We're getting steady requests from plants that assemble circuit boards. Their people push racks of component reels between store and lines all day. I want a compact white laser-guided AGV that drives under a rack, lifts it and carries it off, with nothing stuck to the floor. It carries 200 kg, with the centre of mass up to 0.9 m high and 50 mm off the middle. The racks are 650 mm clear between the legs. Their flat steel bearers sit 365 to 380 mm off the floor, around a 520 x 120 mm opening that runs lengthwise. The deck should rise 60 mm in 3 s or less, and a rack mustn't wander in a stop. Count on the navigation parking it within 10 mm.

Keep it under 900 mm long, and let it turn on the spot, empty, in a 1 m aisle. It should do at least 1 m/s loaded, start against a 3 mm sill and run 7 hours on a charge. The floors are indoor, dry and sometimes dusty. People walk around it, so it has to satisfy ISO 3691-4, and no finger may get caught as the deck moves. Keep it under 125 kg for the customers' tail lifts. A fitter should be able to change a drive wheel without taking the covers off.

We'd build 200 a year. I'm aiming for 7,500 euros each in parts and labour, and no more than 25,000 in tooling. We have the usual machine builder's shop: milling, turning, sawing, welding, laser, press brake, rolls, punching, a router, printers and powder coating. Outside we can get castings, forgings, extrusions, springs, rubber and plastic mouldings, plating and circuit boards.

## Design

**Fitting under the rack**

The lowest bearer is at 365 mm and the highest at 380. I put the deck's face at 346 mm when down and 406 when raised, so the highest rack still rises 26 mm. The rack's opening gives me something to locate against: a rubber-faced bar on the deck, 6.5 mm proud, with the bearers lying flat around it. The bar is 94 wide and 496 long over its rubber ends. That leaves 13 mm of play sideways and 12 lengthwise, against a parking error of 10. Pins would need accurate holes in every rack. Friction does most of the holding. At 0.2 on painted steel the rack would stay put up to 2 m/s², and I stop at 1.2. But a light rack stops at up to 3.6 when the brakes close on a power failure, so a 1 mm rubber sheet is glued to the deck under the bearers.

**Turning in one metre**

Two driven wheels that steer by their speed difference need no steering gear. If they stood 250 mm behind the middle, the nose corner would sweep a circle of 1,350 mm. In the middle the sweep is 897, so they go there, on a 430 mm track, with a castor near each corner.

Six wheels on a rigid frame don't work: a sill under the castors lifts the drive wheels off the floor. So each drive wheel shares a 12 mm steel rocker arm with a front castor. The pivot lies 160 mm ahead of the axle and 110 behind the castor's swivel. The rear castors bolt to the frame.

Loaded, I count on 300 kg. About 2,750 N of that rests on the pivots and rear castors. The pivots take 270/430 of it, and the tyres get 110/270 of that, about 700 N together. A stop at 1.2 m/s² needs 360 N, which would ask for a friction of 0.5. A coil spring on each arm's tail presses with 227 N and adds about 300 N per tyre. That makes about 1,300 N and a friction of 0.28. Springs of 273 N would lift the empty robot's front castors.

**Sills set the drive**

A 75 mm castor wheel meeting a 3 mm sill needs 0.43 of its load as push. With about 870 N on the front castors that is 374 N, or 15 N m per drive wheel. Trailing castors and a load 50 mm forward make it about 480 N, or 19 N m. A 400 W servo of 1.27 N m through a 20:1 right-angle reducer at 90% gives 22.8 N m. At 3,000 rpm the 160 mm wheel runs at 1.25 m/s. A 25:1 reducer would give more torque but only just 1.0 m/s.

The axle runs in its own double-row 3205 bearing in an aluminium housing, so the reducer carries torque and hardly any wheel load. Its 18 mm keyed stub sees 59 MPa of shear at the 68 N m peak. The keyseat may triple that to 180, against about 375 at yield if the 42CrMo4 is ordered quenched and tempered. The tyre is polyurethane moulded onto a grooved aluminium hub, because a pressed-on band could creep.

**One screw, four columns**

A scissor lift with 300 mm arms folded to 100 mm needs 6.2 kN of pull to start 2.2 kN, and every pivot adds play. Four screw jacks need four motors or a belt round all of them, which the cost aim doesn't allow. I use one central 25 x 5 ball screw and guide the deck on four 25 mm columns, 200 x 300 apart, with bronze bushes 80 long.

Motor and reducer are 180 mm tall. In line with 169 mm of column they would need 349 mm, and only 315 lie between the base plate and the top of the deck, so they stand beside the screw and drive it by chain, 15 to 30 teeth. With a 3:1 reducer, 0.64 N m becomes 0.64 x 3 x 2 x 0.85 = 3.3 N m, or 4.1 kN on the nut. The speed is about 40 mm/s. Two 7204 bearings take the thrust. A ball screw runs back, so the motor's brake holds the load.

The plate that the nut raises is 12 mm steel, so that the columns rather than the nut resist an off-centre rack. The fixed plates are aluminium: the lower one alone would weigh about 6 kg more in steel, and I have a mass limit.

**Fingers and people**

With the deck up there is a 64 mm gap above the shell. A fixed collar stands behind it, and the deck's skirt passes the collar at 4 mm. At full lift they still overlap by 5 mm. Nylon-taped bars keep the skirt's long sides straight.

A collar set back inside the shell would leave a step of 5.5 mm, and the skirt would stop 3 mm above it, on a finger. So the collar laps 3 mm over the shell: 2 for the rolled shell's error and 1 for the collar's own play. The deck stands out 8.5 mm all round the body, and its skirt pushes a finger down a wall without a ledge.

One safety scanner looks out of a slit round the nose and sees about 250 degrees. The robot also finds its way by it, so nothing goes on the floor. A second one at the rear would cost too much, so the robot reverses only onto its charger, at 0.1 m/s, behind a pressure-sensitive bumper. Stop buttons sit in wells on the rear panel, so that they stay 11 mm behind the bumper's face.

**How it is made**

At 200 a year and 25,000 euros of tooling, a mould for a 750 mm cover is out. The shell and skirt are 1.5 mm steel bands, laser-cut, rolled at the corners and powder coated white. The frame is mostly laser-cut 5 mm S235, with tenons that locate the main plates for welding. Its four lift pads start at 12 mm and are faced to 10 in one set-up afterwards, because welding pulls them out of plane. Round seats are turned or bored, pillars are sawn bar, and the bumper channel is a bent extrusion. The tyre's mould and the bumper channel's extrusion die are the main special tools.

I buy motors, reducers, castors, bearings, screw, chain, scanner, drives and battery.

**Cables, assembly, service**

Drives, contactors and fuses sit on the left tray, control and the 24 V converter on the right. The wheel motors' cables leave their sockets within 40 mm of the rocker pivot lengthwise, so 3 degrees of rocking moves the cables only about 2 mm. A sheet fence keeps the crossing cables off the lift.

The frame is welded and coated first. The rockers are pinned in, then the springs and their brackets go on. The lift is built on a bench and bolted to its pads. Scanner, battery, trays and rear panel follow, then bumper, shell, collar and deck.

To change a wheel, the fitter takes out four bolts from below, slides the wheel 17 mm outward and drops it through its well. A wheel motor is drawn forward into a window in the frame and leaves through the bottom hatch.

**Against the brief**

- Payload 200 kg: met by calculation. The lift needs 2.2 kN, up to 0.6 more for the bushes' friction with the load 50 mm off, and has 4 kN rated.
- Centre of mass 0.9 m high and 50 mm off: met by estimate, to be tested. In a stop the rear castors keep about 370 N, and a 50 mm forward offset takes 230 of it. At about 80 mm they go light.
- Rack fit: met, 574 mm wide in 650, and 352.5 high under 365.
- Lift: met, 60 mm in about 1.5 s of the 3 allowed.
- Rack held in a stop: to be tested. Even at 0.2 friction it stays put on the 1.2 m/s² ramp. In a harder stop it may slide up to the bar, which is low and has rounded ends. Strong brakes would stop it that hard when they close on a power failure. Those on the wheel motors have only 0.65 N m each (360 N x 0.08 m / 2 / 20 x 0.9), which keeps that stop as gentle as the ramp under a full load; they are rated for stopping, not just holding, and may cost extra. A light rack they still stop at up to 3.6 m/s² (360 N / 100 kg), for which the deck's rubber has to hold at a friction of 0.37.
- Length: met, 794 mm under 900. Turning circle: met, 897 mm in 1,000.
- Speed: met, 1.25 m/s for at least 1.
- Sill: met on a clean floor, where 0.5 friction holds over 550 N against 480; missed on dust unless the brushes clear enough of it. On dust at 0.3 friction the tyres hold 390 N, and the front castors need 374. With springs of 182 N it would be 360 against 400. With the load 50 mm forward it is 418 against 432, still a miss, and with it 50 mm back the rear castors, then on about 980 N, need 421 against 362. With the castors trailing 25 mm, as they do going forward, even a centred load makes it about 367 against 417. So a brush ahead of each drive wheel sweeps its track; the tyres then have to grip at 0.37, which is to be tested on a dusty floor. If they can't, the castors need larger wheels, front and rear. Adding up the pieces, the empty robot's front castors would carry about 100 N on the softer springs and keep about 40 on these, so they have to be checked for lifting.
- Running time: 960 Wh over an average of 130 W is 7.4 hours. That is thin, and aged to 80% the battery gives 5.9, a miss. It needs 24 Ah instead of 20, or an average under 110 W; the 130 W is to be tested.
- Fingers: missed under a rack, where the rising deck closes the 19 to 34 mm below the bearers with nothing to stop it on a finger. It needs a pressure-sensitive edge there, or closed sides on the racks, which the buyer has to be asked about. The skirt, to be tested, meets no ledge on its way down, and it stops at 274 mm, 25 above the tops of the sonars and stop buttons at 249. At the lift's lower stops that shrinks to 23, and a finger needs 25, so sonars and buttons have to sit 2 mm lower, and the isolator too, as its well is only 1 mm below a button's.
- ISO 3691-4: to be assessed. On dust a loaded stop takes up to 0.75 m, which the scanner's fields must allow for, and the rear relies on low speed and the bumper.
- Mass: I budget 100 kg, and adding up the pieces gives about 112. Both are under 125; to be weighed.
- Wheel change with the covers on: the sizes allow it, with about 3 mm to spare in the well. The spanner's reach to the bolts is to be tested.
- Unit cost and tooling: not costed; both have to be before release, against 7,500 and 25,000 euros. Laser-cut sheet, one lift motor and one scanner are the choices that serve them.

design.py (build123d, millimetres) builds the pieces and their assembly, and ends with product, the parts list, where each made piece names the folder of its shop programs. Its other words: bodies: what moves as one, the first standing still; joins: how the copies of a body hold; joints: a tree, each at 0 in the pose drawn; stops: copies that meet at the end of a range; couples: gears, screws, belts and cables; rolls: how it runs on the floor; springs: their two ends; cables: drawn only; order: each copy with the way it comes from, and how far; show: about six seconds of the product at work; along: threaded on before the wire is fixed; carries: the load of its use; yearly: how many are made in a year; spec: the ratings, loads, sizes and flows of such a product; drives: what moves each axis; tools: tool points with their payload. Part 1 of 4:

FILE: design.py
"""Laser-guided under-ride AGV: two drive wheels on rockers, four castors and a deck that lifts 200 kg by 60 mm.

z is up, the nose points to -y, and the robot's left is +x. Of each pair of copies the left one comes first.
"""
import math

from build123d import *


LEFT, RIGHT = SIDES = (1, -1)
X, Y, Z = Vector(1, 0, 0), Vector(0, 1, 0), Vector(0, 0, 1)
LOW = (Align.CENTER, Align.CENTER, Align.MIN)
HIGH = (Align.CENTER, Align.CENTER, Align.MAX)


def polar(r, degrees):
    return r * math.cos(math.radians(degrees)), r * math.sin(math.radians(degrees))


def corners(x, y):
    return [(sx * x, sy * y) for sx in SIDES for sy in (-1, 1)]


def mirrored(points):
    return [(s * x, y) for s in SIDES for x, y in points]


def bolt_circle(pcd, angles=(45, 135, 225, 315)):
    return [polar(pcd / 2, a) for a in angles]


# Metric screws: clearance holes and coarse pitches
FREE = {3: 3.4, 4: 4.5, 5: 5.5, 6: 6.6, 8: 9, 10: 11}
PITCH = {3: 0.5, 4: 0.7, 5: 0.8, 6: 1, 8: 1.25, 10: 1.5}
CAP_HEAD = {3: 5.5, 4: 7, 5: 8.5, 6: 10, 8: 13, 10: 16}  # ISO 4762
BUTTON_HEAD = {3: 5.7, 4: 7.6, 5: 9.5, 6: 10.5, 8: 14, 10: 17.5}  # ISO 7380
SUNK_HEAD = {5: 11.2, 6: 13.44, 8: 17.92}  # ISO 10642
NUT = {4: (7, 3.2), 5: (8, 4.7), 8: (13, 6.8)}  # ISO 4032: across flats, height
THIN_NUT = (8, 2.5)  # ISO 4035 M5
SMALL_WASHER, WIDE_WASHER = (3.2, 9, 0.8), (6.4, 18, 1.6)  # ISO 7093 M3 and M6: bore, outside, thickness
CIRCLIP15, CIRCLIP25 = (14.3, 1, 2.2, 3.6), (23.9, 1.2, 3, 4.4)  # DIN 471: groove, thickness, width opposite the gap, height of the lugs
LEAD_IN = 0.5  # at the mouths of seats
EDGE_BREAK = 0.3  # cut edges that a hand meets: chamfer-milled on the flat panels, brushed by hand on the rolled shell and skirt
KEY5, KEY6 = (5, 20, 3, 2.3, 5), (6, 36, 3.5, 2.8, 6)  # DIN 6885 A: width, length, depth in the shaft, depth in the hub, height

# Body
BODY_W, BODY_L, CORNER_R = 530, 750, 85
CORNER_X, CORNER_Y = BODY_W / 2 - CORNER_R, BODY_L / 2 - CORNER_R
SKIN_T = 1.5
CLEARANCE = 25
SHELL_Z, SHELL_TOP = 61, 270
SLIT_Z, SLIT_TOP, SLIT_END = 172, 218, -110
SONAR_X, SONAR_Z, SONAR_D, SONAR_THREAD = 157, 237, 24, 18  # the skirt stops 25 above them, and above the stop buttons
SONAR_L, SONAR_PLUG = 30, (14.5, 24)  # its M12 plug is drawn before the shell comes off
LAMP_Z, LAMP_FIRST, LAMP_STEP, LAMPS = 100, -90, 13, 6
LAMP_ANGLES = [LAMP_FIRST + k * LAMP_STEP for k in range(LAMPS)]
LENS_D, LENS_HOLE = 11, 8

# Deck
SKIRT_Z, DECK_TOP, DECK_OUT = 274, 345, 8.5  # the deck stands out from the body, so that its skirt passes outside the guard collar
FACING_T, FACING_WINDOW = 1, (130, 530)  # rubber under the rack's bearers; the deck screws stay in reach at the window's edge
SLOT_W, SLOT_L = 104, 510
BAR_W, BAR_L, BAR_T = 94, 484, 6
GRIP_W, GRIP_L, GRIP_T = 92, 496, 3
DECK_SCREWS = corners(65, 190)
DECK_BOSS_D, DECK_BOSS_SPIGOT, DECK_BOSS_HOLE = 20, 16, 22  # under each deck screw a boss takes its countersink and passes through the carrier
DECK_BOSS_SEAT = DECK_BOSS_SPIGOT + 0.2  # in the deck top
DECK_NUT = (16, 40, 6)  # tapped M6 under the carrier; in place of the deck screws, eye bolts lift the robot
SKIRT_SCREWS, SKIRT_SCREW_Z = (-255, 0, 255), 293
SLIDE_L, SLIDE_H, SLIDE_T, SLIDE_Z, TAPE_T = 550, 30, 2, 275, 0.5  # the skirt's screws hold a slide bar, whose tape runs 1.5 clear of the guard collar
SLIDE_NECK, SKIRT_HOLE = (5, 1.3), 5.5  # the bar's M3 threads are drawn out into the skirt's holes: diameter, height
BAR_SCREWS = mirrored([(36, -200), (36, 0), (36, 200)])  # from below
CARRIER_W, CARRIER_L, CARRIER_R, CARRIER_T, CARRIER_NOTCH = 490, 700, 60, 4, 16
CARRIER_Z = DECK_TOP - SKIN_T - CARRIER_T
CHANNEL_W, CHANNEL_L, CHANNEL_T, CHANNEL_Z = 50, 660, 3, 320

# Bumper
BUMPER_Z, BUMPER_H, BUMPER_OUT, BUMPER_GAP = 45.5, 30, 22, 1
RAIL_H, RAIL_OUT, RAIL_BACK, RAIL_WALL, RAIL_MOUTH = 20, 8, 2, 1.5, 12  # the channel under the rubber
BUMPER_END_SCREWS, BUMPER_SIDE_SCREWS = (-130, 0, 130), (40, 250)
BUMPER_LEAD_Y, LEAD_HOLE, LEAD_PLUG = 140, 11, 9.5  # a strip's lead passes with its M8 plug

# Welded frame
FRAME_T, WELD_LAND = 5, 6
FLOOR = CLEARANCE + FRAME_T
RIM_T, RIM_IN, RIM_TOP = 4, 3, 68  # the rim carries the bumper and reaches up inside the shell
RIM_W, RIM_L, RIM_R = BODY_W - 2 * RIM_IN, BODY_L - 2 * RIM_IN, CORNER_R - RIM_IN
LEVEL = 120  # top of the lift pads and castor bridges
RAIL_X, CROSS_Y = 149, 190
PAD_X, PAD_L, PAD_T, PAD_STOCK = 120, 150, 10, 2
PAD_Y, FRONT_CROSS_TOP = CROSS_Y - PAD_L / 2, 132
TENON_L, TENON_H, TENON_PLAY = 30, 4.5, 0.2
RAIL_TENONS, CROSS_TENONS, LUG_TENON = (-160, -70, 70, 160), (-60, 60), 10
BRIDGE_W, BRIDGE_L, BRIDGE_R, BRIDGE_TAPS = 154, 117, 6, 50
FRONT_WELL, REAR_WELL = 144, 138  # the castors' openings
TIE_T, TIE_H = 10, 15

# Windows in the plates as (width, length, corner radius, places)
WHEEL_WELLS = (71, 166, 6, mirrored([(222.5, 0)]))  # with its four bolts out, a drive wheel slides 17 outward and drops through its well
HUB_WELLS = (50, 96, 14, mirrored([(186, 12)]))
AIR_INLETS = (8, 64, 3, [(16 * k, -115) for k in range(-5, 6)] + [(16 * k, y) for k in range(-3, 4) for y in (0, 80)])  # too narrow for a finger
HATCHES, HATCH_LAP = [(116, 232, 12, [(0, 40)]), (244, 140, 12, [(0, -114)])], 15  # under the lift's chain, and under the wheel motors
HATCH_SCREWS = mirrored([(66, 40), (66, 145), (130, -60), (130, -168)])
REDUCER_NOTCH, RAIL_WINDOW = (76, 160, 25, [(0, 90)]), (70, 36, 12, [(115, 38)])
MOTOR_WINDOW = (244, 72, 6, [(0, 50)])  # a wheel motor is drawn into it to free its shaft, and goes out through the hatch
REAR_WINDOWS = [(130, 44, 12, [(0, 48)]), (50, 44, 12, mirrored([(196, 44)]))]
LIFT_BASE_WINDOWS = (36, 60, 12, corners(92, 74))
CARRIER_WINDOWS = [(88, 180, 15, corners(180, 112)), (84, 74, 15, corners(178, 287)), (126, 66, 15, [(0, -297), (0, 297)]), (50, 140, 15, [(0, -100), (0, 100)])]

# Castors
CASTOR_X, CASTOR_Y, CASTOR_H, CASTOR_D, CASTOR_W, CASTOR_TRAIL = 165, 270, 115, 75, 44, 25
CASTOR_PLATE, CASTOR_PLATE_T, CASTOR_BOLTS = 76, 5, corners(30, 30)
BRIDGE_Y = CROSS_Y + FRAME_T + BRIDGE_L / 2
BRIDGE_HOLES, BRIDGE_THREADS = [[(x, CASTOR_Y - BRIDGE_Y + y) for x, y in points] for points in (CASTOR_BOLTS, mirrored([(BRIDGE_TAPS, 0)]))]

# Rockers
WHEEL_D, WHEEL_W, TYRE_EDGE, TRACK = 160, 45, 3, 430
AXLE_Z = WHEEL_D / 2
BRUSH, BRISTLES, BRUSH_EARS = (72, 10, 5), (48, 6), mirrored([(30, 0)])
BRUSHES = mirrored([(TRACK / 2, -106)])  # each sweeps the track of a drive wheel, clear of the well that the wheel drops through
BRUSH_SCREWS = [(x + u, y + v) for x, y in BRUSHES for u, v in BRUSH_EARS]
# A spring on each arm's tail adds 300 N to its tyre. With 200 kg the tyres bear 1300 N of 3000, and a stop at 1.2 m/s2 needs a friction of 0.28
# With that load at 0.9 m the rear castors go light at 2.1 m/s2; the arms then meet their lower stops, and the front castors are the tipping line
PIVOT_Y, ROCK = -160, 3
RAIL_PIVOT, ARM_AXLE = (PIVOT_Y, AXLE_Z - FLOOR), (-PIVOT_Y, 0)
ARM_X, ARM_T, CASTOR_PAD, CASTOR_PAD_T = 176, 12, 80, 12
BOSS_D, BOSS_L, END_PLAY = 40, 54, 0.4
BUSH_D, BUSH_L, BUSH_FLANGE, BUSH_FLANGE_T = 26, 20, 32, 3
BOSS_X = RAIL_X + FRAME_T + END_PLAY + BUSH_FLANGE_T
LUG_X = BOSS_X + BOSS_L + BUSH_FLANGE_T + END_PLAY
PIN_HOLE, PIN_D, PIN_L, PIN_X, PIN_FLAT = 20, 19.96, 80, 148, 6
KEEPER_T, KEEPER_SCREWS = 3, [(-13, 16), (13, 16)]
PIN_SLOT = (LUG_X + FRAME_T - PIN_X - 0.6, KEEPER_T + 1.2, 0.5)  # from, width, radius at its floor
BUFFER_D, BUFFER_H, BUFFER_X, BUFFER_Y = 20, 15, ARM_X + ARM_T / 2, 115  # one rubber stop under the arm's tail, one over it inside the spring
SPRING_D, SPRING_WIRE, SPRING_COILS, SPRING_FREE, SPRING_FITTED = 33.4, 3.4, 10, 110, 65  # 5 N/mm: 227 N as fitted, 154 and 300 at the stops
SEAT_D, SEAT_T, TONGUE_W, SPRING_POST_D, SPRING_POST_L, SPRING_POST_TAP = 38, 3, 23, 25, 28, 9  # the spring stands over a tongue of the arm and hangs round a post
STOP_BRACKET_W, STOP_BRACKET_REACH, STOP_BRACKET_Z, STOP_BRACKET_BOLTS = 72, 47, 86, [(-26, 96), (26, 96)]
RAIL_THREADS = [(BUFFER_Y + u, z - FLOOR) for u, z in STOP_BRACKET_BOLTS]
TAIL_SWING = (BUFFER_Y + BUFFER_D / 2 - PIVOT_Y) * math.tan(math.radians(ROCK))
TAIL_LOW, TAIL_HIGH, TAIL_END = FLOOR + BUFFER_H + TAIL_SWING - AXLE_Z, 6, BUFFER_Y - PIVOT_Y + 24
SPRING_Z = AXLE_Z + TAIL_HIGH + SEAT_T
SPRING_TOP = SPRING_Z + SPRING_FITTED
TONGUE_H = SPRING_FITTED + SEAT_T - SPRING_POST_L - BUFFER_H - TAIL_SWING
ARM_NOSE, ARM_FRONT, ARM_CHIN, ARM_BELLY, ARM_HUMP = CASTOR_H + CASTOR_PAD_T - AXLE_Z, -CASTOR_Y - PIVOT_Y - CASTOR_PAD / 2 + WELD_LAND, -30, 42, 72
ARM_OUTLINE = [(ARM_FRONT, ARM_NOSE), (-38, ARM_NOSE), (-38, ARM_CHIN), (90, ARM_CHIN), (112, -ARM_BELLY), (206, -ARM_BELLY), (228, TAIL_LOW), (TAIL_END, TAIL_LOW), (TAIL_END, TAIL_HIGH), (240, TAIL_HIGH),
               (206, ARM_BELLY), (40, ARM_BELLY), (-20, ARM_HUMP), (-70, ARM_HUMP), (ARM_FRONT, 60)]
ARM_WINDOW = (36, [(72, 6)])
LUG_OUTLINE = [(-27, FLOOR - AXLE_Z), (50, FLOOR - AXLE_Z), (24, 26), (-24, 26)]

# Wheel hubs
WHEEL_BEARING = (25, 52, 20.6)  # 3205
HOUSING_FLANGE, HOUSING_FLANGE_T, HOUSING_SEAT, HOUSING_D, HOUSING_L, HOUSING_LIP = 96, 10, 66, 64, 28, 44
HOUSING_X = ARM_X - HOUSING_FLANGE_T
HUB_BOLTS = bolt_circle(82)
PILOT_L = 4
BEARING_X = HOUSING_X + PILOT_L
AXLE_FLANGE, AXLE_FLANGE_AT, AXLE_FLANGE_T, AXLE_SHOULDER, AXLE_SPIGOT_L = 64, 25.5, 10, 32, 3
AXLE_FACE = AXLE_FLANGE_AT + AXLE_FLANGE_T
WHEEL_BOLTS = bolt_circle(46)  # four M8 grip with 200 N m; the drive gives 68 at most
RIM_D, DISH_D, HUB_BORE, WEB_T = 146, 132, 25, 10
GROOVE_D, GROOVE_W, GROOVES = 144, 6, (9, 30)  # with the knurl between them they lock the tyre to the rim
WHEEL_X = (TRACK - WHEEL_W) / 2
DISH = BEARING_X + AXLE_FACE - WHEEL_X
STUB_D, STUB_L, STUB_KEY_AT = 18, 47, -26

# Outlines of the turned pieces as (diameter, z)
AXLE_STUB = [(STUB_D - 1.02, -STUB_L), (STUB_D - 0.02, LEAD_IN - STUB_L), (STUB_D - 0.02, -3), (24, -3), (25.01, -2.5), (25.01, WHEEL_BEARING[2]), (AXLE_SHOULDER, WHEEL_BEARING[2]), (AXLE_SHOULDER, AXLE_FLANGE_AT),
             (AXLE_FLANGE - 1, AXLE_FLANGE_AT), (AXLE_FLANGE, AXLE_FLANGE_AT + LEAD_IN)]
AXLE_NOSE = [(AXLE_FLANGE, AXLE_FACE - LEAD_IN), (AXLE_FLANGE - 1, AXLE_FACE), (HUB_BORE - 0.04, AXLE_FACE), (HUB_BORE - 0.04, AXLE_FACE + AXLE_SPIGOT_L - LEAD_IN), (HUB_BORE - 1.04, AXLE_FACE + AXLE_SPIGOT_L)]
AXLE_GROOVE_W = 1.3
HOUSING_OUTSIDE = [(HOUSING_FLANGE, 0), (HOUSING_FLANGE, HOUSING_FLANGE_T), (HOUSING_SEAT - 0.03, HOUSING_FLANGE_T), (HOUSING_SEAT - 0.03, 21), (HOUSING_D, 23), (HOUSING_D, HOUSING_L - 1), (HOUSING_D - 2, HOUSING_L)]
HOUSING_INSIDE = [(53, 0), (52, 0.5), (52, PILOT_L + WHEEL_BEARING[2]), (HOUSING_LIP, PILOT_L + WHEEL_BEARING[2]), (HOUSING_LIP, HOUSING_L)]
HUB_OUTSIDE = [(RIM_D, 0), (RIM_D, WHEEL_W)]
INNER_DISH = [(DISH_D + 2, 0), (DISH_D, 1), (DISH_D, DISH - 3), (DISH_D - 6, DISH), (HUB_BORE + 1, DISH), (HUB_BORE, DISH + LEAD_IN)]
OUTER_DISH = [(HUB_BORE, DISH + WEB_T), (DISH_D - 6, DISH + WEB_T), (DISH_D, DISH + WEB_T + 3), (DISH_D, WHEEL_W - 1), (DISH_D + 2, WHEEL_W)]

# Servos and reducers: 60 flange, 50 pilot, four M5 on a 70 circle, 14 shaft
SERVO, SERVO_PILOT, SERVO_SHAFT, SERVO_BOLTS = 60, 50, 14, bolt_circle(70)
WHEEL_STACK, LIFT_STACK, BRAKE_L, ENCODER_L = 80, 55, 30, 20
SOCKET_OUT, SOCKET_APART = 38, 12
WHEEL_RATIO, LIFT_RATIO = 20, 3
BEVEL_AT, BEVEL_REACH = 80, 50  # the motor's axis behind the reducer's flange; its flange from the axle
GEARHEAD_L, GEARHEAD_PILOT, GEARHEAD_BOLTS = 75, 40, bolt_circle(52)

# Lift
STROKE, OVERRUN, LEAD = 60, 2, 5
COLUMNS, COLUMN_D, COLUMN_SEAT = corners(100, 150), 25, 4
COLUMN_FOOT, COLUMN_HEAD = (10, 24), (8, 20)  # thread and depth; the foot's joint stays shut to 100 N m
POST_X, POST_Y, POST_D, POST_TAP = 100, 85, 22, 22
POSTS, LOWER_STOPS, UPPER_STOPS = corners(POST_X, POST_Y), mirrored([(100, 0)]), corners(100, 112)
BASE_W, BASE_L, BASE_T = 288, 360, 15
BASE_TOP = LEVEL + BASE_T
LIFT_BOLTS = [(135, 62), (135, 168)]
MIDDLE_Z, MIDDLE_W, MIDDLE_L, PLATE_T = 198, 250, 350, 12
MIDDLE_TOP, UPPER_Z, UPPER_W, UPPER_L = MIDDLE_Z + PLATE_T, 304, 244, 340
BAY_W, UPPER_BAY_W, BASE_WAIST, WAIST, UPPER_WAIST = 140, 156, 150, 58, 32  # each plate is an H: its bays' width, and half its cross bar's
COLUMN_L, POST_L = UPPER_Z - BASE_TOP + 2 * COLUMN_SEAT, CHANNEL_Z - MIDDLE_TOP
GUIDE_D, GUIDE_L, GUIDE_FLANGE, GUIDE_FLANGE_T, GUIDE_SINK, GUIDE_BOLTS = 35, 80, 60, 8, 5.1, bolt_circle(47)
GUIDE_FLATS = 48  # square flanges; they pass the cable fence and the control tray at 7, the middle plate at 6
BALL_SCREW_D, BALL_NUT_D, BALL_NUT_L, BALL_NUT_FLANGE_T = 25, 40, 51, 10
BALL_NUT_BOLTS = bolt_circle(51, (0, 45, 135, 180, 225, 315))
THRUST_BEARING, TOP_BEARING = (20, 47, 14), (15, 35, 11)  # 7204, 6202
THRUST_D, THRUST_H, THRUST_LIP, THRUST_SPIGOT, THRUST_CAP_T, THRUST_BOLTS = 90, 39, 9, 50, 5, bolt_circle(74)
LOCK_THREAD, LOCK_D, LOCK_T, LOCK_SCREW_AT = 20, 32, 9.5, 5.5  # KMK 4, M20 x 1, with its grub screw so far from the bearing
KEY_HOLE, KEY_HOLE_ANGLE = 4, 15  # a 2 mm key reaches that screw through the thrust housing, over the lift base
SHOULDER_Z = BASE_TOP + THRUST_LIP + 2 * THRUST_BEARING[2]
THRUST_OUTSIDE = [(THRUST_SPIGOT - 1, -4), (THRUST_SPIGOT - 0.03, -3.5), (THRUST_SPIGOT - 0.03, 0), (THRUST_D, 0), (THRUST_D, THRUST_H)]
THRUST_INSIDE = [(40, -4), (40, THRUST_LIP), (47, THRUST_LIP), (47, THRUST_H - 0.5), (48, THRUST_H)]
CAP_OUTSIDE = [(45.9, -2), (46.9, -1.5), (46.9, 0), (THRUST_D, 0), (THRUST_D, THRUST_CAP_T)]
CAP_INSIDE = [(38, -2), (38, THRUST_CAP_T)]
CHAIN_PITCH, CHAIN_LINKS, ROLLER_D, TOOTH_T = 9.525, 44, 6.35, 5.3  # ISO 606, 06B-1
LARGE_TEETH, SMALL_TEETH, SPROCKET_L, SPROCKET_Z, SCREW_END_D = 30, 15, 25, 104.5, 17
LIFT_MOTOR_Y = 99.8  # 44 pitches round both sprockets
MOTOR_PLATE_W, MOTOR_PLATE_L, MOTOR_PLATE_BOLTS, TENSION = 112, 76, corners(45, 24), 6
SWITCH_Y, SWITCH_T, SWITCH_W, SWITCH_FOOT, SWITCH_H, SWITCH_THREAD, SWITCH_SET = -75, 3, 60, 52, 154, 12, 6
SWITCH_BOLTS = mirrored([(20, -22), (20, -42)])
SWITCH_Z = (MIDDLE_Z, MIDDLE_TOP + STROKE)  # each trips as an edge of the middle plate reaches its axis
CASE_W, CASE_Y, CASE_H, CASE_FOOT, CASE_RELIEF = 107, (-54, 135), 26, 16, 5  # the pan round the chain
CASE_SCREWS = mirrored([(30, CASE_Y[0] - 9), (30, CASE_Y[1] + 9)])

# Scanner, liner and lights
SCANNER_Y, SCANNER_Z, SCANNER_W, SCANNER_H, SCANNER_BOLTS = -318, 128, 80, 95, corners(30, 30)
BRACKET_T, BRACKET_R, BRACKET_W, BRACKET_FEET = 3, 4, 104, 160
BRACKET_BOLTS, BRACKET_DOWELS, DOWEL_D, DOWEL_SLIP = corners(70, 28), mirrored([(70, 0)]), 4, 4.1
SPEAKER_Y, SPEAKER_BOLTS = -236, corners(26.5, 26.5)
SOUND_OUTLETS = (6, 40, 2.5, [(12 * k, SPEAKER_Y) for k in (-1, 0, 1)])
TRAY_Z = 170  # underside of the trays and of the liner
LINER_GAP, LINER_H, LINER_R, LINER_BACK = 2, 47, 3, -104
LINER_VEE = [(260.5, -108), (52, -268)]
LINER_FRONT, LINER_REAR = mirrored([(92, -352)]), mirrored([(80, -224)])
LIGHT_R, LIGHT_SPAN, LIGHT_BOLT_R, LIGHT_BOLT_ANGLE, LIGHT_STANDOFF, BOARD_T = (50, 77), 42, 58, 27.5, 65, 1.6
LIGHT_BOLTS = [polar(LIGHT_BOLT_R, a) for a in (-LIGHT_BOLT_ANGLE, LIGHT_BOLT_ANGLE)]
LIGHT_PLUG = (56, 0)
LAMP_MIDDLE = sum(LAMP_ANGLES) / LAMPS

# Pillars, shell lugs and finger guard
PILLAR_D, PILLAR_TAP, REAR_PILLAR = 16, 16, (15, 25)
SIDE_PILLARS, REAR_PILLARS = mirrored([(244, -92), (244, 176)]), mirrored([(168, 354)])
SHELL_END = 156  # the shell is open at the rear, so it springs to size and lifts off past the controls
SHELL_LUG_T, SHELL_LUG_W, SHELL_LUG_IN, SHELL_LUG_DROP, SHELL_LUG_HOLE = 2, 24, 19.5, 22, 10
PILLAR_TOP = SHELL_TOP - SHELL_LUG_T
GUARD_Z, GUARD_T, GUARD_TOP = SHELL_TOP, 2, 339
GUARD_OUT, GUARD_HOLE = 3, 8  # the skirt passes the collar at 4 all round, and wide holes centre it; it laps over the shell by as much as both can be out, so a fingertip finds no slot, and no ledge to stay on
GUARD_WINDOW = (272, 546, 15, [(0, 74)])  # round the lift, the battery and its strap
FUSE_WINDOW = (120, 200, 15, [(160, 222)])  # with the deck off, the fuses are changed through it and the carrier's windows

# Battery and electronics
BATTERY_Y, BATTERY_W, BATTERY_L, BATTERY_H, CRADLE_T, CRADLE_W, STRAP_W = 272, 160, 146, 225, 2, 120, 30
BATTERY_Z = FLOOR + CRADLE_T
FOAM_FITTED, FOAM_X = 3.5, 62  # pads of 5, squeezed by 30%
TRAY_X, TRAY_Y, TRAY_T = (134, 260), (-102, 296), 3
TRAY_TOP = TRAY_Z + TRAY_T
TRAY_NOSE = (90, 48)  # the power tray's, for the braking resistors: width, length about the tray's front edge
FLANGE_X, FLANGE_Y, FLANGE_H, FLANGE_RELIEF = 131, (-94, 165), 73, 8  # keeps the control tray's cables off the lift
PAD_STANDOFF = (142, 90)
STANDOFFS = [(PAD_STANDOFF[0], -PAD_STANDOFF[1]), PAD_STANDOFF, (CASTOR_X + BRIDGE_TAPS, CASTOR_Y)]
UNIT_X, UNIT_W, EAR_T, EAR_X = 202, 98, 3, 44.5
DRIVE_Y, LIFT_DRIVE_Y, BRANCH_Y, RELAY_Y = (-42, 38), 108, 152, 251
RESISTOR_X, RESISTOR_Y = 185, (-93, -114)
CONTACTOR_X, CONTACTOR_Y, FUSE_AT = (162, 212), 204, (172, 280)
COMPUTER_Y, BOARD_Y, SAFETY_Y, CONVERTER_Y = -22, 82, 144, 226
DRIVE_H, COMPUTER_H, SAFETY_H, CONVERTER_H, CONTACTOR_H, FUSE_H, RESISTOR_H, RELAY_H, PLUG_H = 34, 42, 50, 32, 48, 24, 14, 30, 7
EARS, COMPUTER_EARS, CONTACTOR_EARS, SHORT_EARS = mirrored([(EAR_X, 0)]), corners(EAR_X, 45), [(0, -27), (0, 27)], mirrored([(30, 0)])
POWER_BOLTS = [(x + u, y + v) for (x, y), ears in [*[((UNIT_X, y), EARS) for y in (*DRIVE_Y, LIFT_DRIVE_Y, BRANCH_Y, RELAY_Y)], *[((x, CONTACTOR_Y), CONTACTOR_EARS) for x in CONTACTOR_X],
                                                   (FUSE_AT, SHORT_EARS), *[((RESISTOR_X, y), SHORT_EARS) for y in RESISTOR_Y]] for u, v in ears]
CONTROL_BOLTS = [(u - UNIT_X, y + v) for y, ears in [(COMPUTER_Y, COMPUTER_EARS), (SAFETY_Y, EARS), (CONVERTER_Y, EARS)] for u, v in ears]
BOARD_W, BOARD_L, BOARD_BOLTS, BOARD_STANDOFF = 96, 74, corners(43, 32), 12
BOARD_POSTS = [(u - UNIT_X, BOARD_Y + v) for u, v in BOARD_BOLTS]
BOARD_PLUGS = {"left sonar": (-28, -30), "right sonar": (-14, -30), "speaker": (0, -30), "left light": (14, -30), "right light": (28, -30), "host": (-42, -12), "supply": (-42, 12),
               "lower switch": (42, -12), "upper switch": (42, 12), "charge relay": (42, 0), "fan": (26, 30), "battery": (10, 30), "drives": (-8, 30), "safety": (-24, 30)}
DRIVE_PLUGS = {"motor": (-30, -18), "encoder": (-30, 18), "logic in": (-15, 18), "logic out": (-15, -18), "bus in": (0, 18), "bus out": (0, -18), "safety in": (15, 18), "safety out": (15, -18)}
SUPPLY_AT, SUPPLY_PLUG = (30, 0), (16, 22)  # each drive's own two-pole plug of 40 A
WHEEL_DRIVE_PLUGS = {**DRIVE_PLUGS, "speed": (7.5, 0), "resistor": (-7.5, 0)}
BRANCH_IN, BRANCH_OUTS, BRANCH_FUSES = (-8, 0), {"lift": (11, 0), "right": (22, 0), "left": (33, 0)}, [(x, 0) for x in (-35, -28, -21)]
RELAY_PLUGS = {"battery": (-30, 0), "coil": (-15, 0), "socket": (16, 0), "contacts": (31, 0)}
COMPUTER_PLUGS = {"scanner": (30, -46), "host": (-30, 46), "supply": (-10, 46), "left antenna": (30, 46), "right antenna": (12, 46)}
SAFETY_PLUGS = {"board": (-30, -14), "scanner": (0, -14), "stops": (15, -14), "panel": (30, -14), "supply": (-30, 1), "left speed": (-15, 1), "right speed": (0, 1), "contactors": (15, 1), "drives": (30, 1)}
EDGE_PLUGS = {"front bumper": (-7.5, 16), "rear bumper": (-22.5, 16)}
CONVERTER_PLUGS = {"input": (-30, 16), "computer": (0, -16), "safety": (-30, -16), "board": (-15, -16), "drives": (30, -16)}
CONTACTOR_PLUGS = {"in": (-10, 0), "out": (10, 0), "coil": (0, 13)}
FUSE_PLUGS = {"in": (-17, 0), "out": (17, 0)}
BATTERY_PLUGS = {"power": (87, -50, 200), "data": (-87, -50, 180)}
CLINCH_HOLE, BOARD_POST_D, TRAY_GROMMETS = 5.4, 4.2, [(-226, -92), (-226, 181)]

# Cable ways
FENCE_Y, FENCE_T, FENCE_H, FENCE_FOOT = 183, 2, 128, 25  # between the lift and the cables that cross behind it
FENCE_BOLTS = mirrored([LIFT_BOLTS[1]])
FENCE_TOE = (240, 14)  # what is cut from the foot for the guide bushes: width, depth
FENCE_CUTS = [(0, 90, 100), (140, 20, 28), (-140, 20, 28)]  # middle, width, from which height
SADDLE, SADDLE_WALL = (46, 16, 10), 1  # outside: along the base, off the base, along the cables
CABLE_BAR_T, CABLE_BAR_W, CABLE_BAR_BACK, CABLE_BAR_X, CABLE_BAR_Y = 2, 22, -209, 48, (-228, -244)
MOTOR_CABLE, ENCODER_CABLE, BUMPER_CABLE = 7, 5, 3
TIE_W, TIE_BAND, TIE_HEAD, TIE_Z, TIE_ANGLE = 2.5, 1, (3.6, 5, 4.7), (75, 125), -45  # each bumper's lead is tied to a pillar, clear of the wheel
RELIEFS = {MOTOR_CABLE: (12.7, 11.4, 2.4, 6.6, 16.5, 7.2), ENCODER_CABLE: (10, 9, 2, 5.6, 14, 5)}  # strain relief bushings: hole, across its flats, thickest panel, head, length, cord
RELIEF_AT = {d: [(s * CABLE_BAR_X, y) for s, y in zip(SIDES, ys)] for d, ys in ((MOTOR_CABLE, CABLE_BAR_Y), (ENCODER_CABLE, CABLE_BAR_Y[::-1]))}

# Rear panel with its places as (x, z)
PANEL_W, PANEL_T, PANEL_Z, PANEL_TOP = 356, 2, RIM_TOP + 1, PILLAR_TOP - 1
PANEL_Y = REAR_PILLARS[0][1] + REAR_PILLAR[1] / 2 + PANEL_T  # its outer face
PANEL_SCREW_Z, PANEL_TAP = (90, 230), 12
PANEL_SCREWS = [(x, z) for x, _ in REAR_PILLARS for z in PANEL_SCREW_Z]
STOP_BUTTONS, PANEL_HOLE, CONTROL_L = mirrored([(118, 229)]), 22.3, 30
ISOLATOR_AT, SOCKET_AT, RESET_AT, RELEASE_AT, FAN_AT, VENT_AT = (118, 156), (118, 92), (-100, 168), (-136, 168), (-118, 108), (0, 182)
WELL_D, WELL_T, WELL_DEPTH = 68, 2, 22  # stop buttons and isolator stand in wells, further behind the bumper's face than the robot needs to stop in reverse
FAN_T, FAN_GUARD_T = 25, 4
VENT, VENT_PITCH, VENTS = (48, 5), 8, 5
ANTENNAS, ANTENNA_HOLE, FAN_BOLTS = mirrored([(50, 226)]), 12.3, corners(25, 25)
CHARGE_Z, CHARGE_FLANGE, CHARGE_BOSS, CHARGE_BOLTS, CHARGE_WINDOW = 108, (110, 76, 10), (80, 60, 3), corners(48, 30), (88, 46, 6)
CONTACT, CONTACT_Y, CONTACT_BOLTS = (60, 18, 6), (-15, 15), mirrored([(20, 0)])
TERMINAL_W, TERMINAL_T, TERMINAL_D, TERMINAL_BARREL, TERMINAL_END = 9.5, 1.7, 5.5, 8, 18.25  # ring terminal 6 mm2, M5
CONTACT_SEAT = (CONTACT[0] + 0.4, CONTACT[1] + 0.4, 4.2)

# Sections of the bent pieces as (x, z), with the metal on the left of the way
BRIDGE_PATH = [(BRIDGE_W / 2, 0), (BRIDGE_W / 2, LEVEL - FLOOR), (-BRIDGE_W / 2, LEVEL - FLOOR), (-BRIDGE_W / 2, 0)]
CRADLE_PATH = [(-BATTERY_L / 2 - 0.5 - CRADLE_T, 28), (-BATTERY_L / 2 - 0.5 - CRADLE_T, 0), (BATTERY_L / 2 + 0.5 + CRADLE_T, 0), (BATTERY_L / 2 + 0.5 + CRADLE_T, 28)]
STRAP_X, STRAP_H = BATTERY_W / 2 + 0.5, BATTERY_Z + BATTERY_H + FOAM_FITTED - LEVEL
STRAP_PATH = [(-124, 0), (-STRAP_X, 0), (-STRAP_X, STRAP_H), (STRAP_X, STRAP_H), (STRAP_X, 0), (124, 0)]
BRACKET_X, BRACKET_H = BRACKET_W / 2 - BRACKET_T, SCANNER_Z - FLOOR - BRACKET_T
BRACKET_PATH = [(-BRACKET_FEET / 2, 0), (-BRACKET_X, 0), (-BRACKET_X, BRACKET_H), (BRACKET_X, BRACKET_H), (BRACKET_X, 0), (BRACKET_FEET / 2, 0)]
SWITCH_PATH = [(-SWITCH_FOOT, 0), (0, 0), (0, SWITCH_H)]
CHANNEL_PATH = [(-CHANNEL_W / 2, CARRIER_Z - CHANNEL_Z), (-CHANNEL_W / 2, 0), (CHANNEL_W / 2, 0), (CHANNEL_W / 2, CARRIER_Z - CHANNEL_Z)]
SHELL_LUG_PATH = [(SHELL_LUG_IN, SHELL_LUG_T - SHELL_LUG_DROP), (SHELL_LUG_IN, SHELL_LUG_T), (-12, SHELL_LUG_T)]
STOP_BRACKET_PATH = [(STOP_BRACKET_REACH, SPRING_TOP + FRAME_T), (0, SPRING_TOP + FRAME_T), (0, STOP_BRACKET_Z)]
GRIP_PATH = [(GRIP_L / 2, 0.5), (GRIP_L / 2, BAR_T + GRIP_T), (-GRIP_L / 2, BAR_T + GRIP_T), (-GRIP_L / 2, 0.5)]
CASE_SIDES = [(-CASE_W / 2, CASE_H), (-CASE_W / 2, 0), (CASE_W / 2, 0), (CASE_W / 2, CASE_H)]
CASE_PATH = [(CASE_Y[0] - CASE_FOOT, CASE_H - SKIN_T), (CASE_Y[0], CASE_H - SKIN_T), (CASE_Y[0], 0), (CASE_Y[1], 0), (CASE_Y[1], CASE_H - SKIN_T), (CASE_Y[1] + CASE_FOOT, CASE_H - SKIN_T)]
FENCE_PATH = [(FENCE_Y - FENCE_FOOT, 0), (FENCE_Y, 0), (FENCE_Y, FENCE_H)]
FLANGE_PATH = [(-FLANGE_X - FLANGE_RELIEF, 0), (-FLANGE_X, 0), (-FLANGE_X, FLANGE_H)]
LINER_PATH = [(-x, y) for x, y in LINER_VEE] + LINER_VEE[::-1]
BUMPER_SECTION = [(0, -RAIL_H / 2), (RAIL_OUT, -RAIL_H / 2), (RAIL_OUT, -RAIL_MOUTH / 2), (RAIL_OUT - RAIL_WALL, -RAIL_MOUTH / 2), (RAIL_OUT - RAIL_WALL, RAIL_WALL - RAIL_H / 2), (RAIL_BACK, RAIL_WALL - RAIL_H / 2)]
BUMPER_SECTION += [(u, -v) for u, v in BUMPER_SECTION[::-1]]


def frame(at, z=Z, x=None):
    """The place whose z axis is z."""
    z = Vector(z)
    return Plane(at, x_dir=x or (Y if abs(z.X) > 0.9 else (X - z * z.X)), z_dir=z).location


def holes(d, points):
    with Locations(*points):
        Circle(d / 2, mode=Mode.SUBTRACT)


def windows(w, h, r, points):
    with Locations(*points):
        RectangleRounded(w, h, r, mode=Mode.SUBTRACT)


def bores(d, depth, places):
    """Flat-bottomed holes from each place down its z axis."""
    with Locations(*places):
        Cylinder(d / 2, depth, align=HIGH, mode=Mode.SUBTRACT)


def lead_ins(d, points, z, up=Z):
    """Chamfers the mouths of holes in the face at z."""
    with Locations(*[frame((x, y, z), up) for x, y in points]):
        Cone(d / 2 - LEAD_IN, d / 2 + LEAD_IN, 2 * LEAD_IN, align=HIGH, mode=Mode.SUBTRACT)


def both_lead_ins(d, points, t):
    lead_ins(d, points, t)
    lead_ins(d, points, 0, -Z)


def tap_holes(d, depth, places):
    """Blind threads, with the tap drill's hole and point beneath."""
    core = (d - PITCH[d]) / 2
    bores(d, depth, places)
    bores(2 * core, depth + 3 * PITCH[d], places)
    with Locations(*[place * Pos(0, 0, -depth - 3 * PITCH[d]) for place in places]):
        Cone(0, core, 0.6 * core, align=HIGH, mode=Mode.SUBTRACT)


def round_bar(d, z0, z1, mode=Mode.ADD):
    with Locations((0, 0, min(z0, z1))):
        Cylinder(d / 2, abs(z1 - z0), align=LOW, mode=mode)


def rounded(w, h, r, z=0):
    with BuildSketch(Plane.XY.offset(z)) as sketch:
        RectangleRounded(w, h, r)
    return sketch.sketch


def hexagon(across, z=0):
    with BuildSketch(Plane.XY.offset(z)) as sketch:
        RegularPolygon(across / 2, 6, major_radius=False)
    return sketch.sketch


def half_section(outside, inside=None):
    """What a turned piece is revolved from."""
    inside = inside or [(0, outside[0][1]), (0, outside[-1][1])]
    with BuildSketch(Plane.XZ) as sketch:
        Polygon(*[(d / 2, z) for d, z in outside + inside[::-1]], align=None)
    return sketch.sketch


def folded(path, t, r):
    """The section of a sheet of thickness t that is bent along path with inside radius r."""
    points = [Vector(p) for p in path]
    lefts = [Z.cross((b - a).normalized()) for a, b in zip(points, points[1:])]
    other = [p + (a + b) * (t / (1 + a.dot(b))) for p, a, b in zip(points, lefts[:1] + lefts, lefts + lefts[-1:])]
    with BuildSketch(Plane.XZ) as sketch:
        Polygon(*[(p.X, p.Y) for p in points + other[::-1]], align=None)
        for p, q, a, b in zip(points[1:], other[1:], lefts, lefts[1:]):
            for corner, radius in zip((p, q), (r + t, r) if a.cross(b).Z > 0 else (r, r + t)):
                fillet(sketch.vertices().sort_by_distance(corner)[0], radius)
    return sketch.sketch


def plan(inset=0, wall=0):
    """The body's outline, or with wall a ring that follows it."""
    with BuildSketch() as sketch:
        RectangleRounded(BODY_W - 2 * inset, BODY_L - 2 * inset, CORNER_R - inset)
        if wall:
            RectangleRounded(BODY_W - 2 * (inset + wall), BODY_L - 2 * (inset + wall), CORNER_R - inset - wall, mode=Mode.SUBTRACT)
    return sketch.sketch


def key_seat(key, shaft, at):
    """The floor of a keyseat on the +x side of a shaft along z."""
    with BuildSketch(Plane((shaft / 2 - key[2], 0, at), x_dir=Z, z_dir=X)) as sketch:
        SlotOverall(key[1], key[0])
    return sketch.sketch


def keyed_bore(key, d, plane):
    with BuildSketch(plane) as sketch:
        Circle(d / 2)
        Rectangle(d / 2 + key[3], key[0], align=(Align.MIN, Align.CENTER))
    return sketch.sketch


# Places that several pieces share
LIGHT_BOARDS = [Pos(s * CORNER_X, -CORNER_Y) * Rot(0, 0, s * (LAMP_MIDDLE + 90) - 90) for s in SIDES]
LIGHT_POSTS = [tuple((board * Pos(p)).position)[:2] for board in LIGHT_BOARDS for p in LIGHT_BOLTS]
LENSES = [frame((s * (CORNER_X + polar(CORNER_R, a)[0]), polar(CORNER_R, a)[1] - CORNER_Y, LAMP_Z), (s * polar(1, a)[0], polar(1, a)[1], 0), Z) for s in SIDES for a in LAMP_ANGLES]
BUFFERS = mirrored([(BUFFER_X, BUFFER_Y)])
SPRING_POST_SCREW = Pos(BUFFER_X - RAIL_X - FRAME_T, 0, SPRING_TOP + FRAME_T)
STOP_BRACKET_HOLES = [frame((FRAME_T, u, z), X) for u, z in STOP_BRACKET_BOLTS]
PAD_BOLTS, PAD_STANDOFFS = [(x, y - PAD_Y) for x, y in LIFT_BOLTS], [(PAD_STANDOFF[0], s * (PAD_Y - PAD_STANDOFF[1])) for s in SIDES]
PANEL_THREADS = [frame((0, REAR_PILLAR[1] / 2, z - FLOOR), Y) for z in PANEL_SCREW_Z]
LOWER_PILLARS = SIDE_PILLARS + LINER_FRONT + LINER_REAR
BUMPER_SCREWS = [*[frame((x, -RIM_L / 2, 0), -Y) for x in BUMPER_END_SCREWS], *[frame((s * RIM_W / 2, -y, 0), X * s) for s in SIDES for y in BUMPER_SIDE_SCREWS]]
BUMPER_LEAD_PLACES = [frame((s * RIM_W / 2, -BUMPER_LEAD_Y, 0), X * s) for s in SIDES]
HALVES = [Rot(0, 0, 0), Rot(0, 0, 180)]
BUMPER_HALVES = [Pos(0, 0, BUMPER_Z) * half for half in HALVES]
RIM_THREADS = [Pos(0, 0, BUMPER_Z - FLOOR) * at for at in BUMPER_SCREWS]
SKIRT_PLACES = [frame((s * (BODY_W / 2 + DECK_OUT), y, SKIRT_SCREW_Z), X * s) for s in SIDES for y in SKIRT_SCREWS]
SLIDE_THREADS = [(y, SKIRT_SCREW_Z - SLIDE_Z) for y in SKIRT_SCREWS]
THRUST_KEY_HOLE = Rot(0, 0, KEY_HOLE_ANGLE) * frame((THRUST_D / 2, 0, THRUST_LIP - LOCK_SCREW_AT), X)


# ---- Frame

def make_base_plate():
    slot = (FRAME_T + TENON_PLAY, TENON_L + TENON_PLAY)
    with BuildPart() as plate:
        with BuildSketch():
            add(plan(RIM_IN - WELD_LAND))
            holes(FRONT_WELL, mirrored([(CASTOR_X, -CASTOR_Y)]))
            holes(REAR_WELL, mirrored([(CASTOR_X, CASTOR_Y)]))
            for opening in (WHEEL_WELLS, HUB_WELLS, *HATCHES, SOUND_OUTLETS):
                windows(*opening)
            with Locations(*mirrored([(RAIL_X + FRAME_T / 2, y) for y in RAIL_TENONS] + [(LUG_X + FRAME_T / 2, PIVOT_Y + LUG_TENON)])):
                Rectangle(*slot, mode=Mode.SUBTRACT)
            with Locations(*[(x, s * (CROSS_Y + FRAME_T / 2)) for x in CROSS_TENONS for s in SIDES]):
                Rectangle(*slot, rotation=90, mode=Mode.SUBTRACT)
            holes(FREE[6], LOWER_PILLARS + REAR_PILLARS)
            holes(5, LIGHT_POSTS)
            holes(5, BUFFERS)
            holes(4, HATCH_SCREWS + BRUSH_SCREWS + [(x, SCANNER_Y + y) for x, y in BRACKET_BOLTS])
            holes(DOWEL_D, [(x, SCANNER_Y + y) for x, y in BRACKET_DOWELS])
            holes(3, [(x, SPEAKER_Y + y) for x, y in SPEAKER_BOLTS])
        extrude(amount=FRAME_T)
    return plate.part


def make_rim():
    """The half round the nose; turned about, it serves the tail."""
    with BuildPart() as rim:
        extrude(plan(RIM_IN, RIM_T), RIM_TOP - FLOOR)
        Box(BODY_L, BODY_L, BODY_L, align=(Align.CENTER, Align.MIN, Align.CENTER), mode=Mode.SUBTRACT)
        bores(4, RIM_T, RIM_THREADS)
        bores(LEAD_HOLE, RIM_T, [Pos(0, 0, BUMPER_Z - FLOOR) * at for at in BUMPER_LEAD_PLACES])
    return rim.part


def make_hatch_cover():
    with BuildPart() as cover:
        with BuildSketch():
            for w, length, r, places in HATCHES:
                with Locations(*places):
                    RectangleRounded(w + 2 * HATCH_LAP, length + 2 * HATCH_LAP, r)
            windows(*AIR_INLETS)
            holes(FREE[4], HATCH_SCREWS)
        extrude(amount=SKIN_T)
    return cover.part


def tenons(places):
    with Locations(*[(u, 0) for u in places]):
        Rectangle(TENON_L, TENON_H, align=(Align.CENTER, Align.MAX))


def make_rail():
    with BuildPart() as rail:
        with BuildSketch():
            Rectangle(2 * CROSS_Y, LEVEL - PAD_T - FLOOR, align=(Align.CENTER, Align.MIN))
            tenons(RAIL_TENONS)
            windows(*REDUCER_NOTCH)
            windows(*RAIL_WINDOW)
            holes(PIN_HOLE, [RAIL_PIVOT])
            holes(6, RAIL_THREADS)
        extrude(amount=FRAME_T)
        both_lead_ins(PIN_HOLE, [RAIL_PIVOT], FRAME_T)
    return rail.part


def make_front_cross_member():
    with BuildPart() as member:
        with BuildSketch():
            Rectangle(2 * (RAIL_X + FRAME_T + WELD_LAND), FRONT_CROSS_TOP - FLOOR, align=(Align.CENTER, Align.MIN))
            tenons(CROSS_TENONS)
            windows(*MOTOR_WINDOW)
        extrude(amount=FRAME_T)
    return member.part


def make_rear_cross_member():
    with BuildPart() as member:
        with BuildSketch():
            Rectangle(2 * CASTOR_X + BRIDGE_W, LEVEL - FLOOR, align=(Align.CENTER, Align.MIN))
            tenons(CROSS_TENONS)
            for opening in REAR_WINDOWS:
                windows(*opening)
        extrude(amount=FRAME_T)
    return member.part


def make_pivot_lug():
    with BuildPart() as lug:
        with BuildSketch() as outline:
            Polygon(*LUG_OUTLINE, align=None)
            fillet(outline.vertices().group_by(Axis.Y)[-1], 6)
            with Locations((0, FLOOR - AXLE_Z)):
                tenons([LUG_TENON])
            holes(PIN_HOLE, [(0, 0)])
            holes(5, KEEPER_SCREWS)
        extrude(amount=FRAME_T)
        both_lead_ins(PIN_HOLE, [(0, 0)], FRAME_T)
    return lug.part


def make_pivot_tie():
    """Runs under the rocker from the rail to the pivot lug."""
    with BuildPart() as tie:
        with BuildSketch():
            Rectangle(LUG_X - RAIL_X - FRAME_T, TIE_H, align=(Align.CENTER, Align.MIN))
        extrude(amount=TIE_T)
    return tie.part


def make_lift_pad():
    """Its x is the robot's. All four are faced to one plane once the frame is welded."""
    with BuildPart() as pad:
        with BuildSketch():
            with Locations((PAD_X, 0)):
                Rectangle(RAIL_X + FRAME_T - PAD_X, PAD_L, align=(Align.MIN, Align.CENTER))
            holes(8, PAD_BOLTS)
            holes(5, PAD_STANDOFFS)
        extrude(amount=PAD_T)
    return pad.part


def make_castor_bridge():
    with BuildPart() as bridge:
        extrude(folded(BRIDGE_PATH, FRAME_T, BRIDGE_R), BRIDGE_L / 2, both=True)
        bores(FREE[8], FRAME_T, [(x, y, LEVEL - FLOOR) for x, y in BRIDGE_HOLES])
        bores(5, FRAME_T, [(x, y, LEVEL - FLOOR) for x, y in BRIDGE_THREADS])
    return bridge.part


def make_battery_tray():
    with BuildPart() as tray:
        extrude(folded(CRADLE_PATH, CRADLE_T, CRADLE_T), CRADLE_W / 2, both=True)
    return tray.part


def make_battery_strap():
    with BuildPart() as strap:
        extrude(folded(STRAP_PATH, CRADLE_T, CRADLE_T), STRAP_W / 2, both=True)
        bores(FREE[5], CRADLE_T, [(s * (CASTOR_X - BRIDGE_TAPS), 0, CRADLE_T) for s in SIDES])
    return strap.part


# ---- Rockers and drive wheels

def make_rocker_arm():
    """About its pivot, with x toward the tail. Its tail bears the spring and swings between two rubber stops."""
    with BuildPart() as arm:
        with BuildSketch() as outline:
            Polygon(*ARM_OUTLINE, align=None)
            fillet(outline.vertices().filter_by(lambda v: v.X > ARM_FRONT + 1), 5)
            with Locations((BUFFER_Y - PIVOT_Y, TAIL_HIGH + TONGUE_H)):
                RectangleRounded(TONGUE_W, 2 * TONGUE_H, 1, align=(Align.CENTER, Align.MAX))
            holes(BOSS_D + 0.2, [(0, 0)])
            holes(HOUSING_SEAT, [ARM_AXLE])
            holes(FREE[6], [(x - PIVOT_Y, y) for x, y in HUB_BOLTS])
            holes(*ARM_WINDOW)
        extrude(amount=ARM_T)
        both_lead_ins(HOUSING_SEAT, [ARM_AXLE], ARM_T)
    return arm.part


def make_rocker_boss():
    with BuildPart() as boss:
        round_bar(BOSS_D, 0, BOSS_L)
        round_bar(BUSH_D, 0, BOSS_L, Mode.SUBTRACT)
        chamfer(boss.edges().filter_by(GeomType.CIRCLE), LEAD_IN)
    return boss.part


def make_castor_pad():
    with BuildPart() as pad:
        with BuildSketch():
            RectangleRounded(CASTOR_PAD + 4, CASTOR_PAD + 4, 8)
            holes(8, CASTOR_BOLTS)
        extrude(amount=CASTOR_PAD_T)
    return pad.part

def make_pivot_pin():
    with BuildPart() as pin:
        round_bar(PIN_D, 0, PIN_L)
        chamfer(pin.edges().filter_by(GeomType.CIRCLE), 2 * LEAD_IN)
        with BuildSketch(Plane.XZ):  # the keeper's slot
            with Locations((PIN_FLAT, PIN_SLOT[0])):
                RectangleRounded(PIN_D, *PIN_SLOT[1:], align=(Align.MIN, Align.MIN))
        extrude(amount=PIN_D, both=True, mode=Mode.SUBTRACT)
    return pin.part


def make_keeper_plate():
    with BuildPart() as keeper:
        with BuildSketch():
            with Locations((0, PIN_FLAT)):
                RectangleRounded(44, 19, 3, align=(Align.CENTER, Align.MIN))
            holes(FREE[5], KEEPER_SCREWS)
        extrude(amount=KEEPER_T)
    return keeper.part


def make_stop_bracket():
    """Pressed down on the spring and screwed to the rail once the rocker is in; it carries the spring's post and the upper rubber stop."""
    with BuildPart() as bracket:
        extrude(folded(STOP_BRACKET_PATH, FRAME_T, FRAME_T), STOP_BRACKET_W / 2, both=True)
        bores(FREE[6], FRAME_T, STOP_BRACKET_HOLES)
        bores(FREE[5], FRAME_T, [SPRING_POST_SCREW])
    return bracket.part


def make_spring_seat():
    with BuildPart() as seat:
        with BuildSketch():
            Circle(SEAT_D / 2)
            Rectangle(ARM_T + 0.4, TONGUE_W + 0.4, mode=Mode.SUBTRACT)
        extrude(amount=SEAT_T)
    return seat.part


def make_spring_post():
    return tapped_rod(SPRING_POST_D, SPRING_POST_L, 5, SPRING_POST_TAP, 2 * LEAD_IN)


def make_rocker_spring():
    return sleeve(SPRING_D - 2 * SPRING_WIRE, SPRING_D, SPRING_FITTED)


def make_hub_housing():
    with BuildPart() as housing:
        revolve(half_section(HOUSING_OUTSIDE, HOUSING_INSIDE), Axis.Z)  # H7 seat of a 3205
        bores(FREE[6], HOUSING_FLANGE_T, [(x, y, HOUSING_FLANGE_T) for x, y in HUB_BOLTS])
    return housing.part


def sleeve(bore, outside, length):
    with BuildPart() as ring:
        round_bar(outside, 0, length)
        round_bar(bore, 0, length, Mode.SUBTRACT)
    return ring.part


def make_axle():
    with BuildPart() as axle:
        revolve(half_section(AXLE_STUB + AXLE_NOSE), Axis.Z)  # k6 journal of a 3205
        round_bar(AXLE_SHOULDER, -AXLE_GROOVE_W, 0, Mode.SUBTRACT)  # groove of a DIN 471 circlip
        round_bar(CIRCLIP25[0], -AXLE_GROOVE_W, 0)
        bores(8, AXLE_FLANGE_T, [(x, y, AXLE_FACE) for x, y in WHEEL_BOLTS])
        extrude(key_seat(KEY6, STUB_D, STUB_KEY_AT), KEY6[0], mode=Mode.SUBTRACT)  # 34 MPa on its flank at rated torque, 101 at peak
    return axle.part


def rim_groove(z):
    return half_section([(RIM_D, z), (RIM_D, z + GROOVE_W)], [(GROOVE_D, z), (GROOVE_D, z + GROOVE_W)])


def make_wheel_hub():
    with BuildPart() as hub:
        revolve(half_section(HUB_OUTSIDE, INNER_DISH + OUTER_DISH), Axis.Z)
        for z in GROOVES:
            revolve(rim_groove(z), Axis.Z, mode=Mode.SUBTRACT)
        bores(FREE[8], WEB_T, [(x, y, DISH + WEB_T) for x, y in WHEEL_BOLTS])
    return hub.part


def make_tyre():
    """Polyurethane of 90 Shore A, moulded onto the knurled, grooved and primed rim."""
    with BuildPart() as tyre:
        round_bar(WHEEL_D, 0, WHEEL_W)
        fillet(tyre.edges().filter_by(GeomType.CIRCLE), TYRE_EDGE)
        round_bar(RIM_D, 0, WHEEL_W, Mode.SUBTRACT)
        for z in GROOVES:
            revolve(rim_groove(z), Axis.Z)
    return tyre.part


# ---- Lift

def h_plate(w, length, gap, waist):
    """Two side bars and a cross bar; the motor and the switches stand between them."""
    with BuildSketch() as outline:
        Rectangle(w, length)
        with Locations((0, waist + length / 2), (0, -waist - length / 2)):
            Rectangle(gap, length, mode=Mode.SUBTRACT)
        fillet(outline.vertices(), 14)
    return outline.sketch


def make_lift_base():
    with BuildPart() as base:
        with BuildSketch():
            add(h_plate(BASE_W, BASE_L, BAY_W, BASE_WAIST))
            holes(18, [(x + 3 * math.copysign(1, x), y) for x, y in mirrored(STANDOFFS[:2])])
            holes(THRUST_SPIGOT, [(0, 0)])
            with Locations((0, LIFT_MOTOR_Y)):
                SlotCenterToCenter(TENSION, 54, rotation=90, mode=Mode.SUBTRACT)  # the small sprocket passes through
            windows(*LIFT_BASE_WINDOWS)
            holes(FREE[10], COLUMNS)
            holes(FREE[8], [(x, s * y) for x, y in mirrored(LIFT_BOLTS) for s in SIDES])
            holes(8, LOWER_STOPS)
            holes(6, THRUST_BOLTS + [(x, LIFT_MOTOR_Y + y) for x, y in MOTOR_PLATE_BOLTS])
            holes(5, [(x, SWITCH_Y + y) for x, y in SWITCH_BOLTS])
            holes(4, CASE_SCREWS)
        extrude(amount=BASE_T)
        bores(COLUMN_D, COLUMN_SEAT, [(x, y, BASE_T) for x, y in COLUMNS])
        lead_ins(COLUMN_D, COLUMNS, BASE_T)
        lead_ins(THRUST_SPIGOT, [(0, 0)], BASE_T)
    return base.part


def make_middle_plate():
    with BuildPart() as plate:
        with BuildSketch():
            add(h_plate(MIDDLE_W, MIDDLE_L, BAY_W, WAIST))
            holes(BALL_NUT_D, [(0, 0)])
            holes(6, BALL_NUT_BOLTS)
            holes(GUIDE_D, COLUMNS)
            holes(5, [(x + u, y + v) for x, y in COLUMNS for u, v in GUIDE_BOLTS])
            holes(FREE[10], POSTS)
        extrude(amount=PLATE_T)
        lead_ins(GUIDE_D, COLUMNS, PLATE_T)
        lead_ins(BALL_NUT_D, [(0, 0)], 0, -Z)
    return plate.part


def make_upper_plate():
    with BuildPart() as plate:
        with BuildSketch():
            add(h_plate(UPPER_W, UPPER_L, UPPER_BAY_W, UPPER_WAIST))
            holes(TOP_BEARING[1], [(0, 0)])  # H7; the outer ring of the 6202 floats
            holes(POST_D + 4, POSTS)
            holes(8, UPPER_STOPS)
        extrude(amount=PLATE_T)
        with Locations(*[(x, y, PLATE_T) for x, y in COLUMNS]):
            CounterSinkHole(FREE[8] / 2, SUNK_HEAD[8] / 2, counter_sink_angle=90)
        bores(COLUMN_D, COLUMN_SEAT, [frame((x, y, 0), -Z) for x, y in COLUMNS])
        lead_ins(COLUMN_D, COLUMNS, 0, -Z)
        lead_ins(TOP_BEARING[1], [(0, 0)], PLATE_T)
    return plate.part


def tapped_rod(d, length, thread, depth, edge=0.0):
    with BuildPart() as rod:
        round_bar(d, 0, length)
        if edge:
            chamfer(rod.edges().filter_by(GeomType.CIRCLE), edge)
        tap_holes(thread, depth, [frame((0, 0, length)), frame((0, 0, 0), -Z)])
    return rod.part


def make_column():
    with BuildPart() as column:
        round_bar(COLUMN_D - 0.02, 0, COLUMN_L)
        chamfer(column.edges().filter_by(GeomType.CIRCLE), LEAD_IN)
        tap_holes(*COLUMN_FOOT, [frame((0, 0, 0), -Z)])
        tap_holes(*COLUMN_HEAD, [frame((0, 0, COLUMN_L))])
    return column.part


def make_post():
    return tapped_rod(POST_D, POST_L, 10, POST_TAP, LEAD_IN)


def make_thrust_housing():
    with BuildPart() as housing:
        revolve(half_section(THRUST_OUTSIDE, THRUST_INSIDE), Axis.Z)  # H7 seat of two 7204
        bores(FREE[6], THRUST_H, [(x, y, THRUST_H) for x, y in THRUST_BOLTS])
        bores(KEY_HOLE, THRUST_D / 2, [THRUST_KEY_HOLE])
    return housing.part


def make_thrust_cap():
    with BuildPart() as cap:
        revolve(half_section(CAP_OUTSIDE, CAP_INSIDE), Axis.Z)
        bores(FREE[6], THRUST_CAP_T, [(x, y, THRUST_CAP_T) for x, y in THRUST_BOLTS])
    return cap.part


def make_motor_plate():
    with BuildPart() as plate:
        with BuildSketch():
            RectangleRounded(MOTOR_PLATE_W, MOTOR_PLATE_L, 6)
            holes(GEARHEAD_PILOT + 0.2, [(0, 0)])
            with Locations(*MOTOR_PLATE_BOLTS):
                SlotCenterToCenter(TENSION, FREE[6], rotation=90, mode=Mode.SUBTRACT)  # these take up the chain's slack
        extrude(amount=FRAME_T)
        with Locations(*[frame((x, y, 0), -Z) for x, y in GEARHEAD_BOLTS]):
            CounterSinkHole(FREE[5] / 2, SUNK_HEAD[5] / 2, counter_sink_angle=90)
    return plate.part


def make_switch_bracket():
    with BuildPart() as bracket:
        extrude(folded(SWITCH_PATH, SWITCH_T, SWITCH_T), SWITCH_W / 2, both=True)
        bores(FREE[5], SWITCH_T, [(y, x, SWITCH_T) for x, y in SWITCH_BOLTS])
        with BuildSketch(Plane.YZ):  # slots set the ends of travel
            with Locations(*[(0, z - BASE_TOP) for z in SWITCH_Z]):
                SlotCenterToCenter(SWITCH_SET, SWITCH_THREAD + 0.4, rotation=90)
        extrude(amount=-SWITCH_T, mode=Mode.SUBTRACT)
    return bracket.part
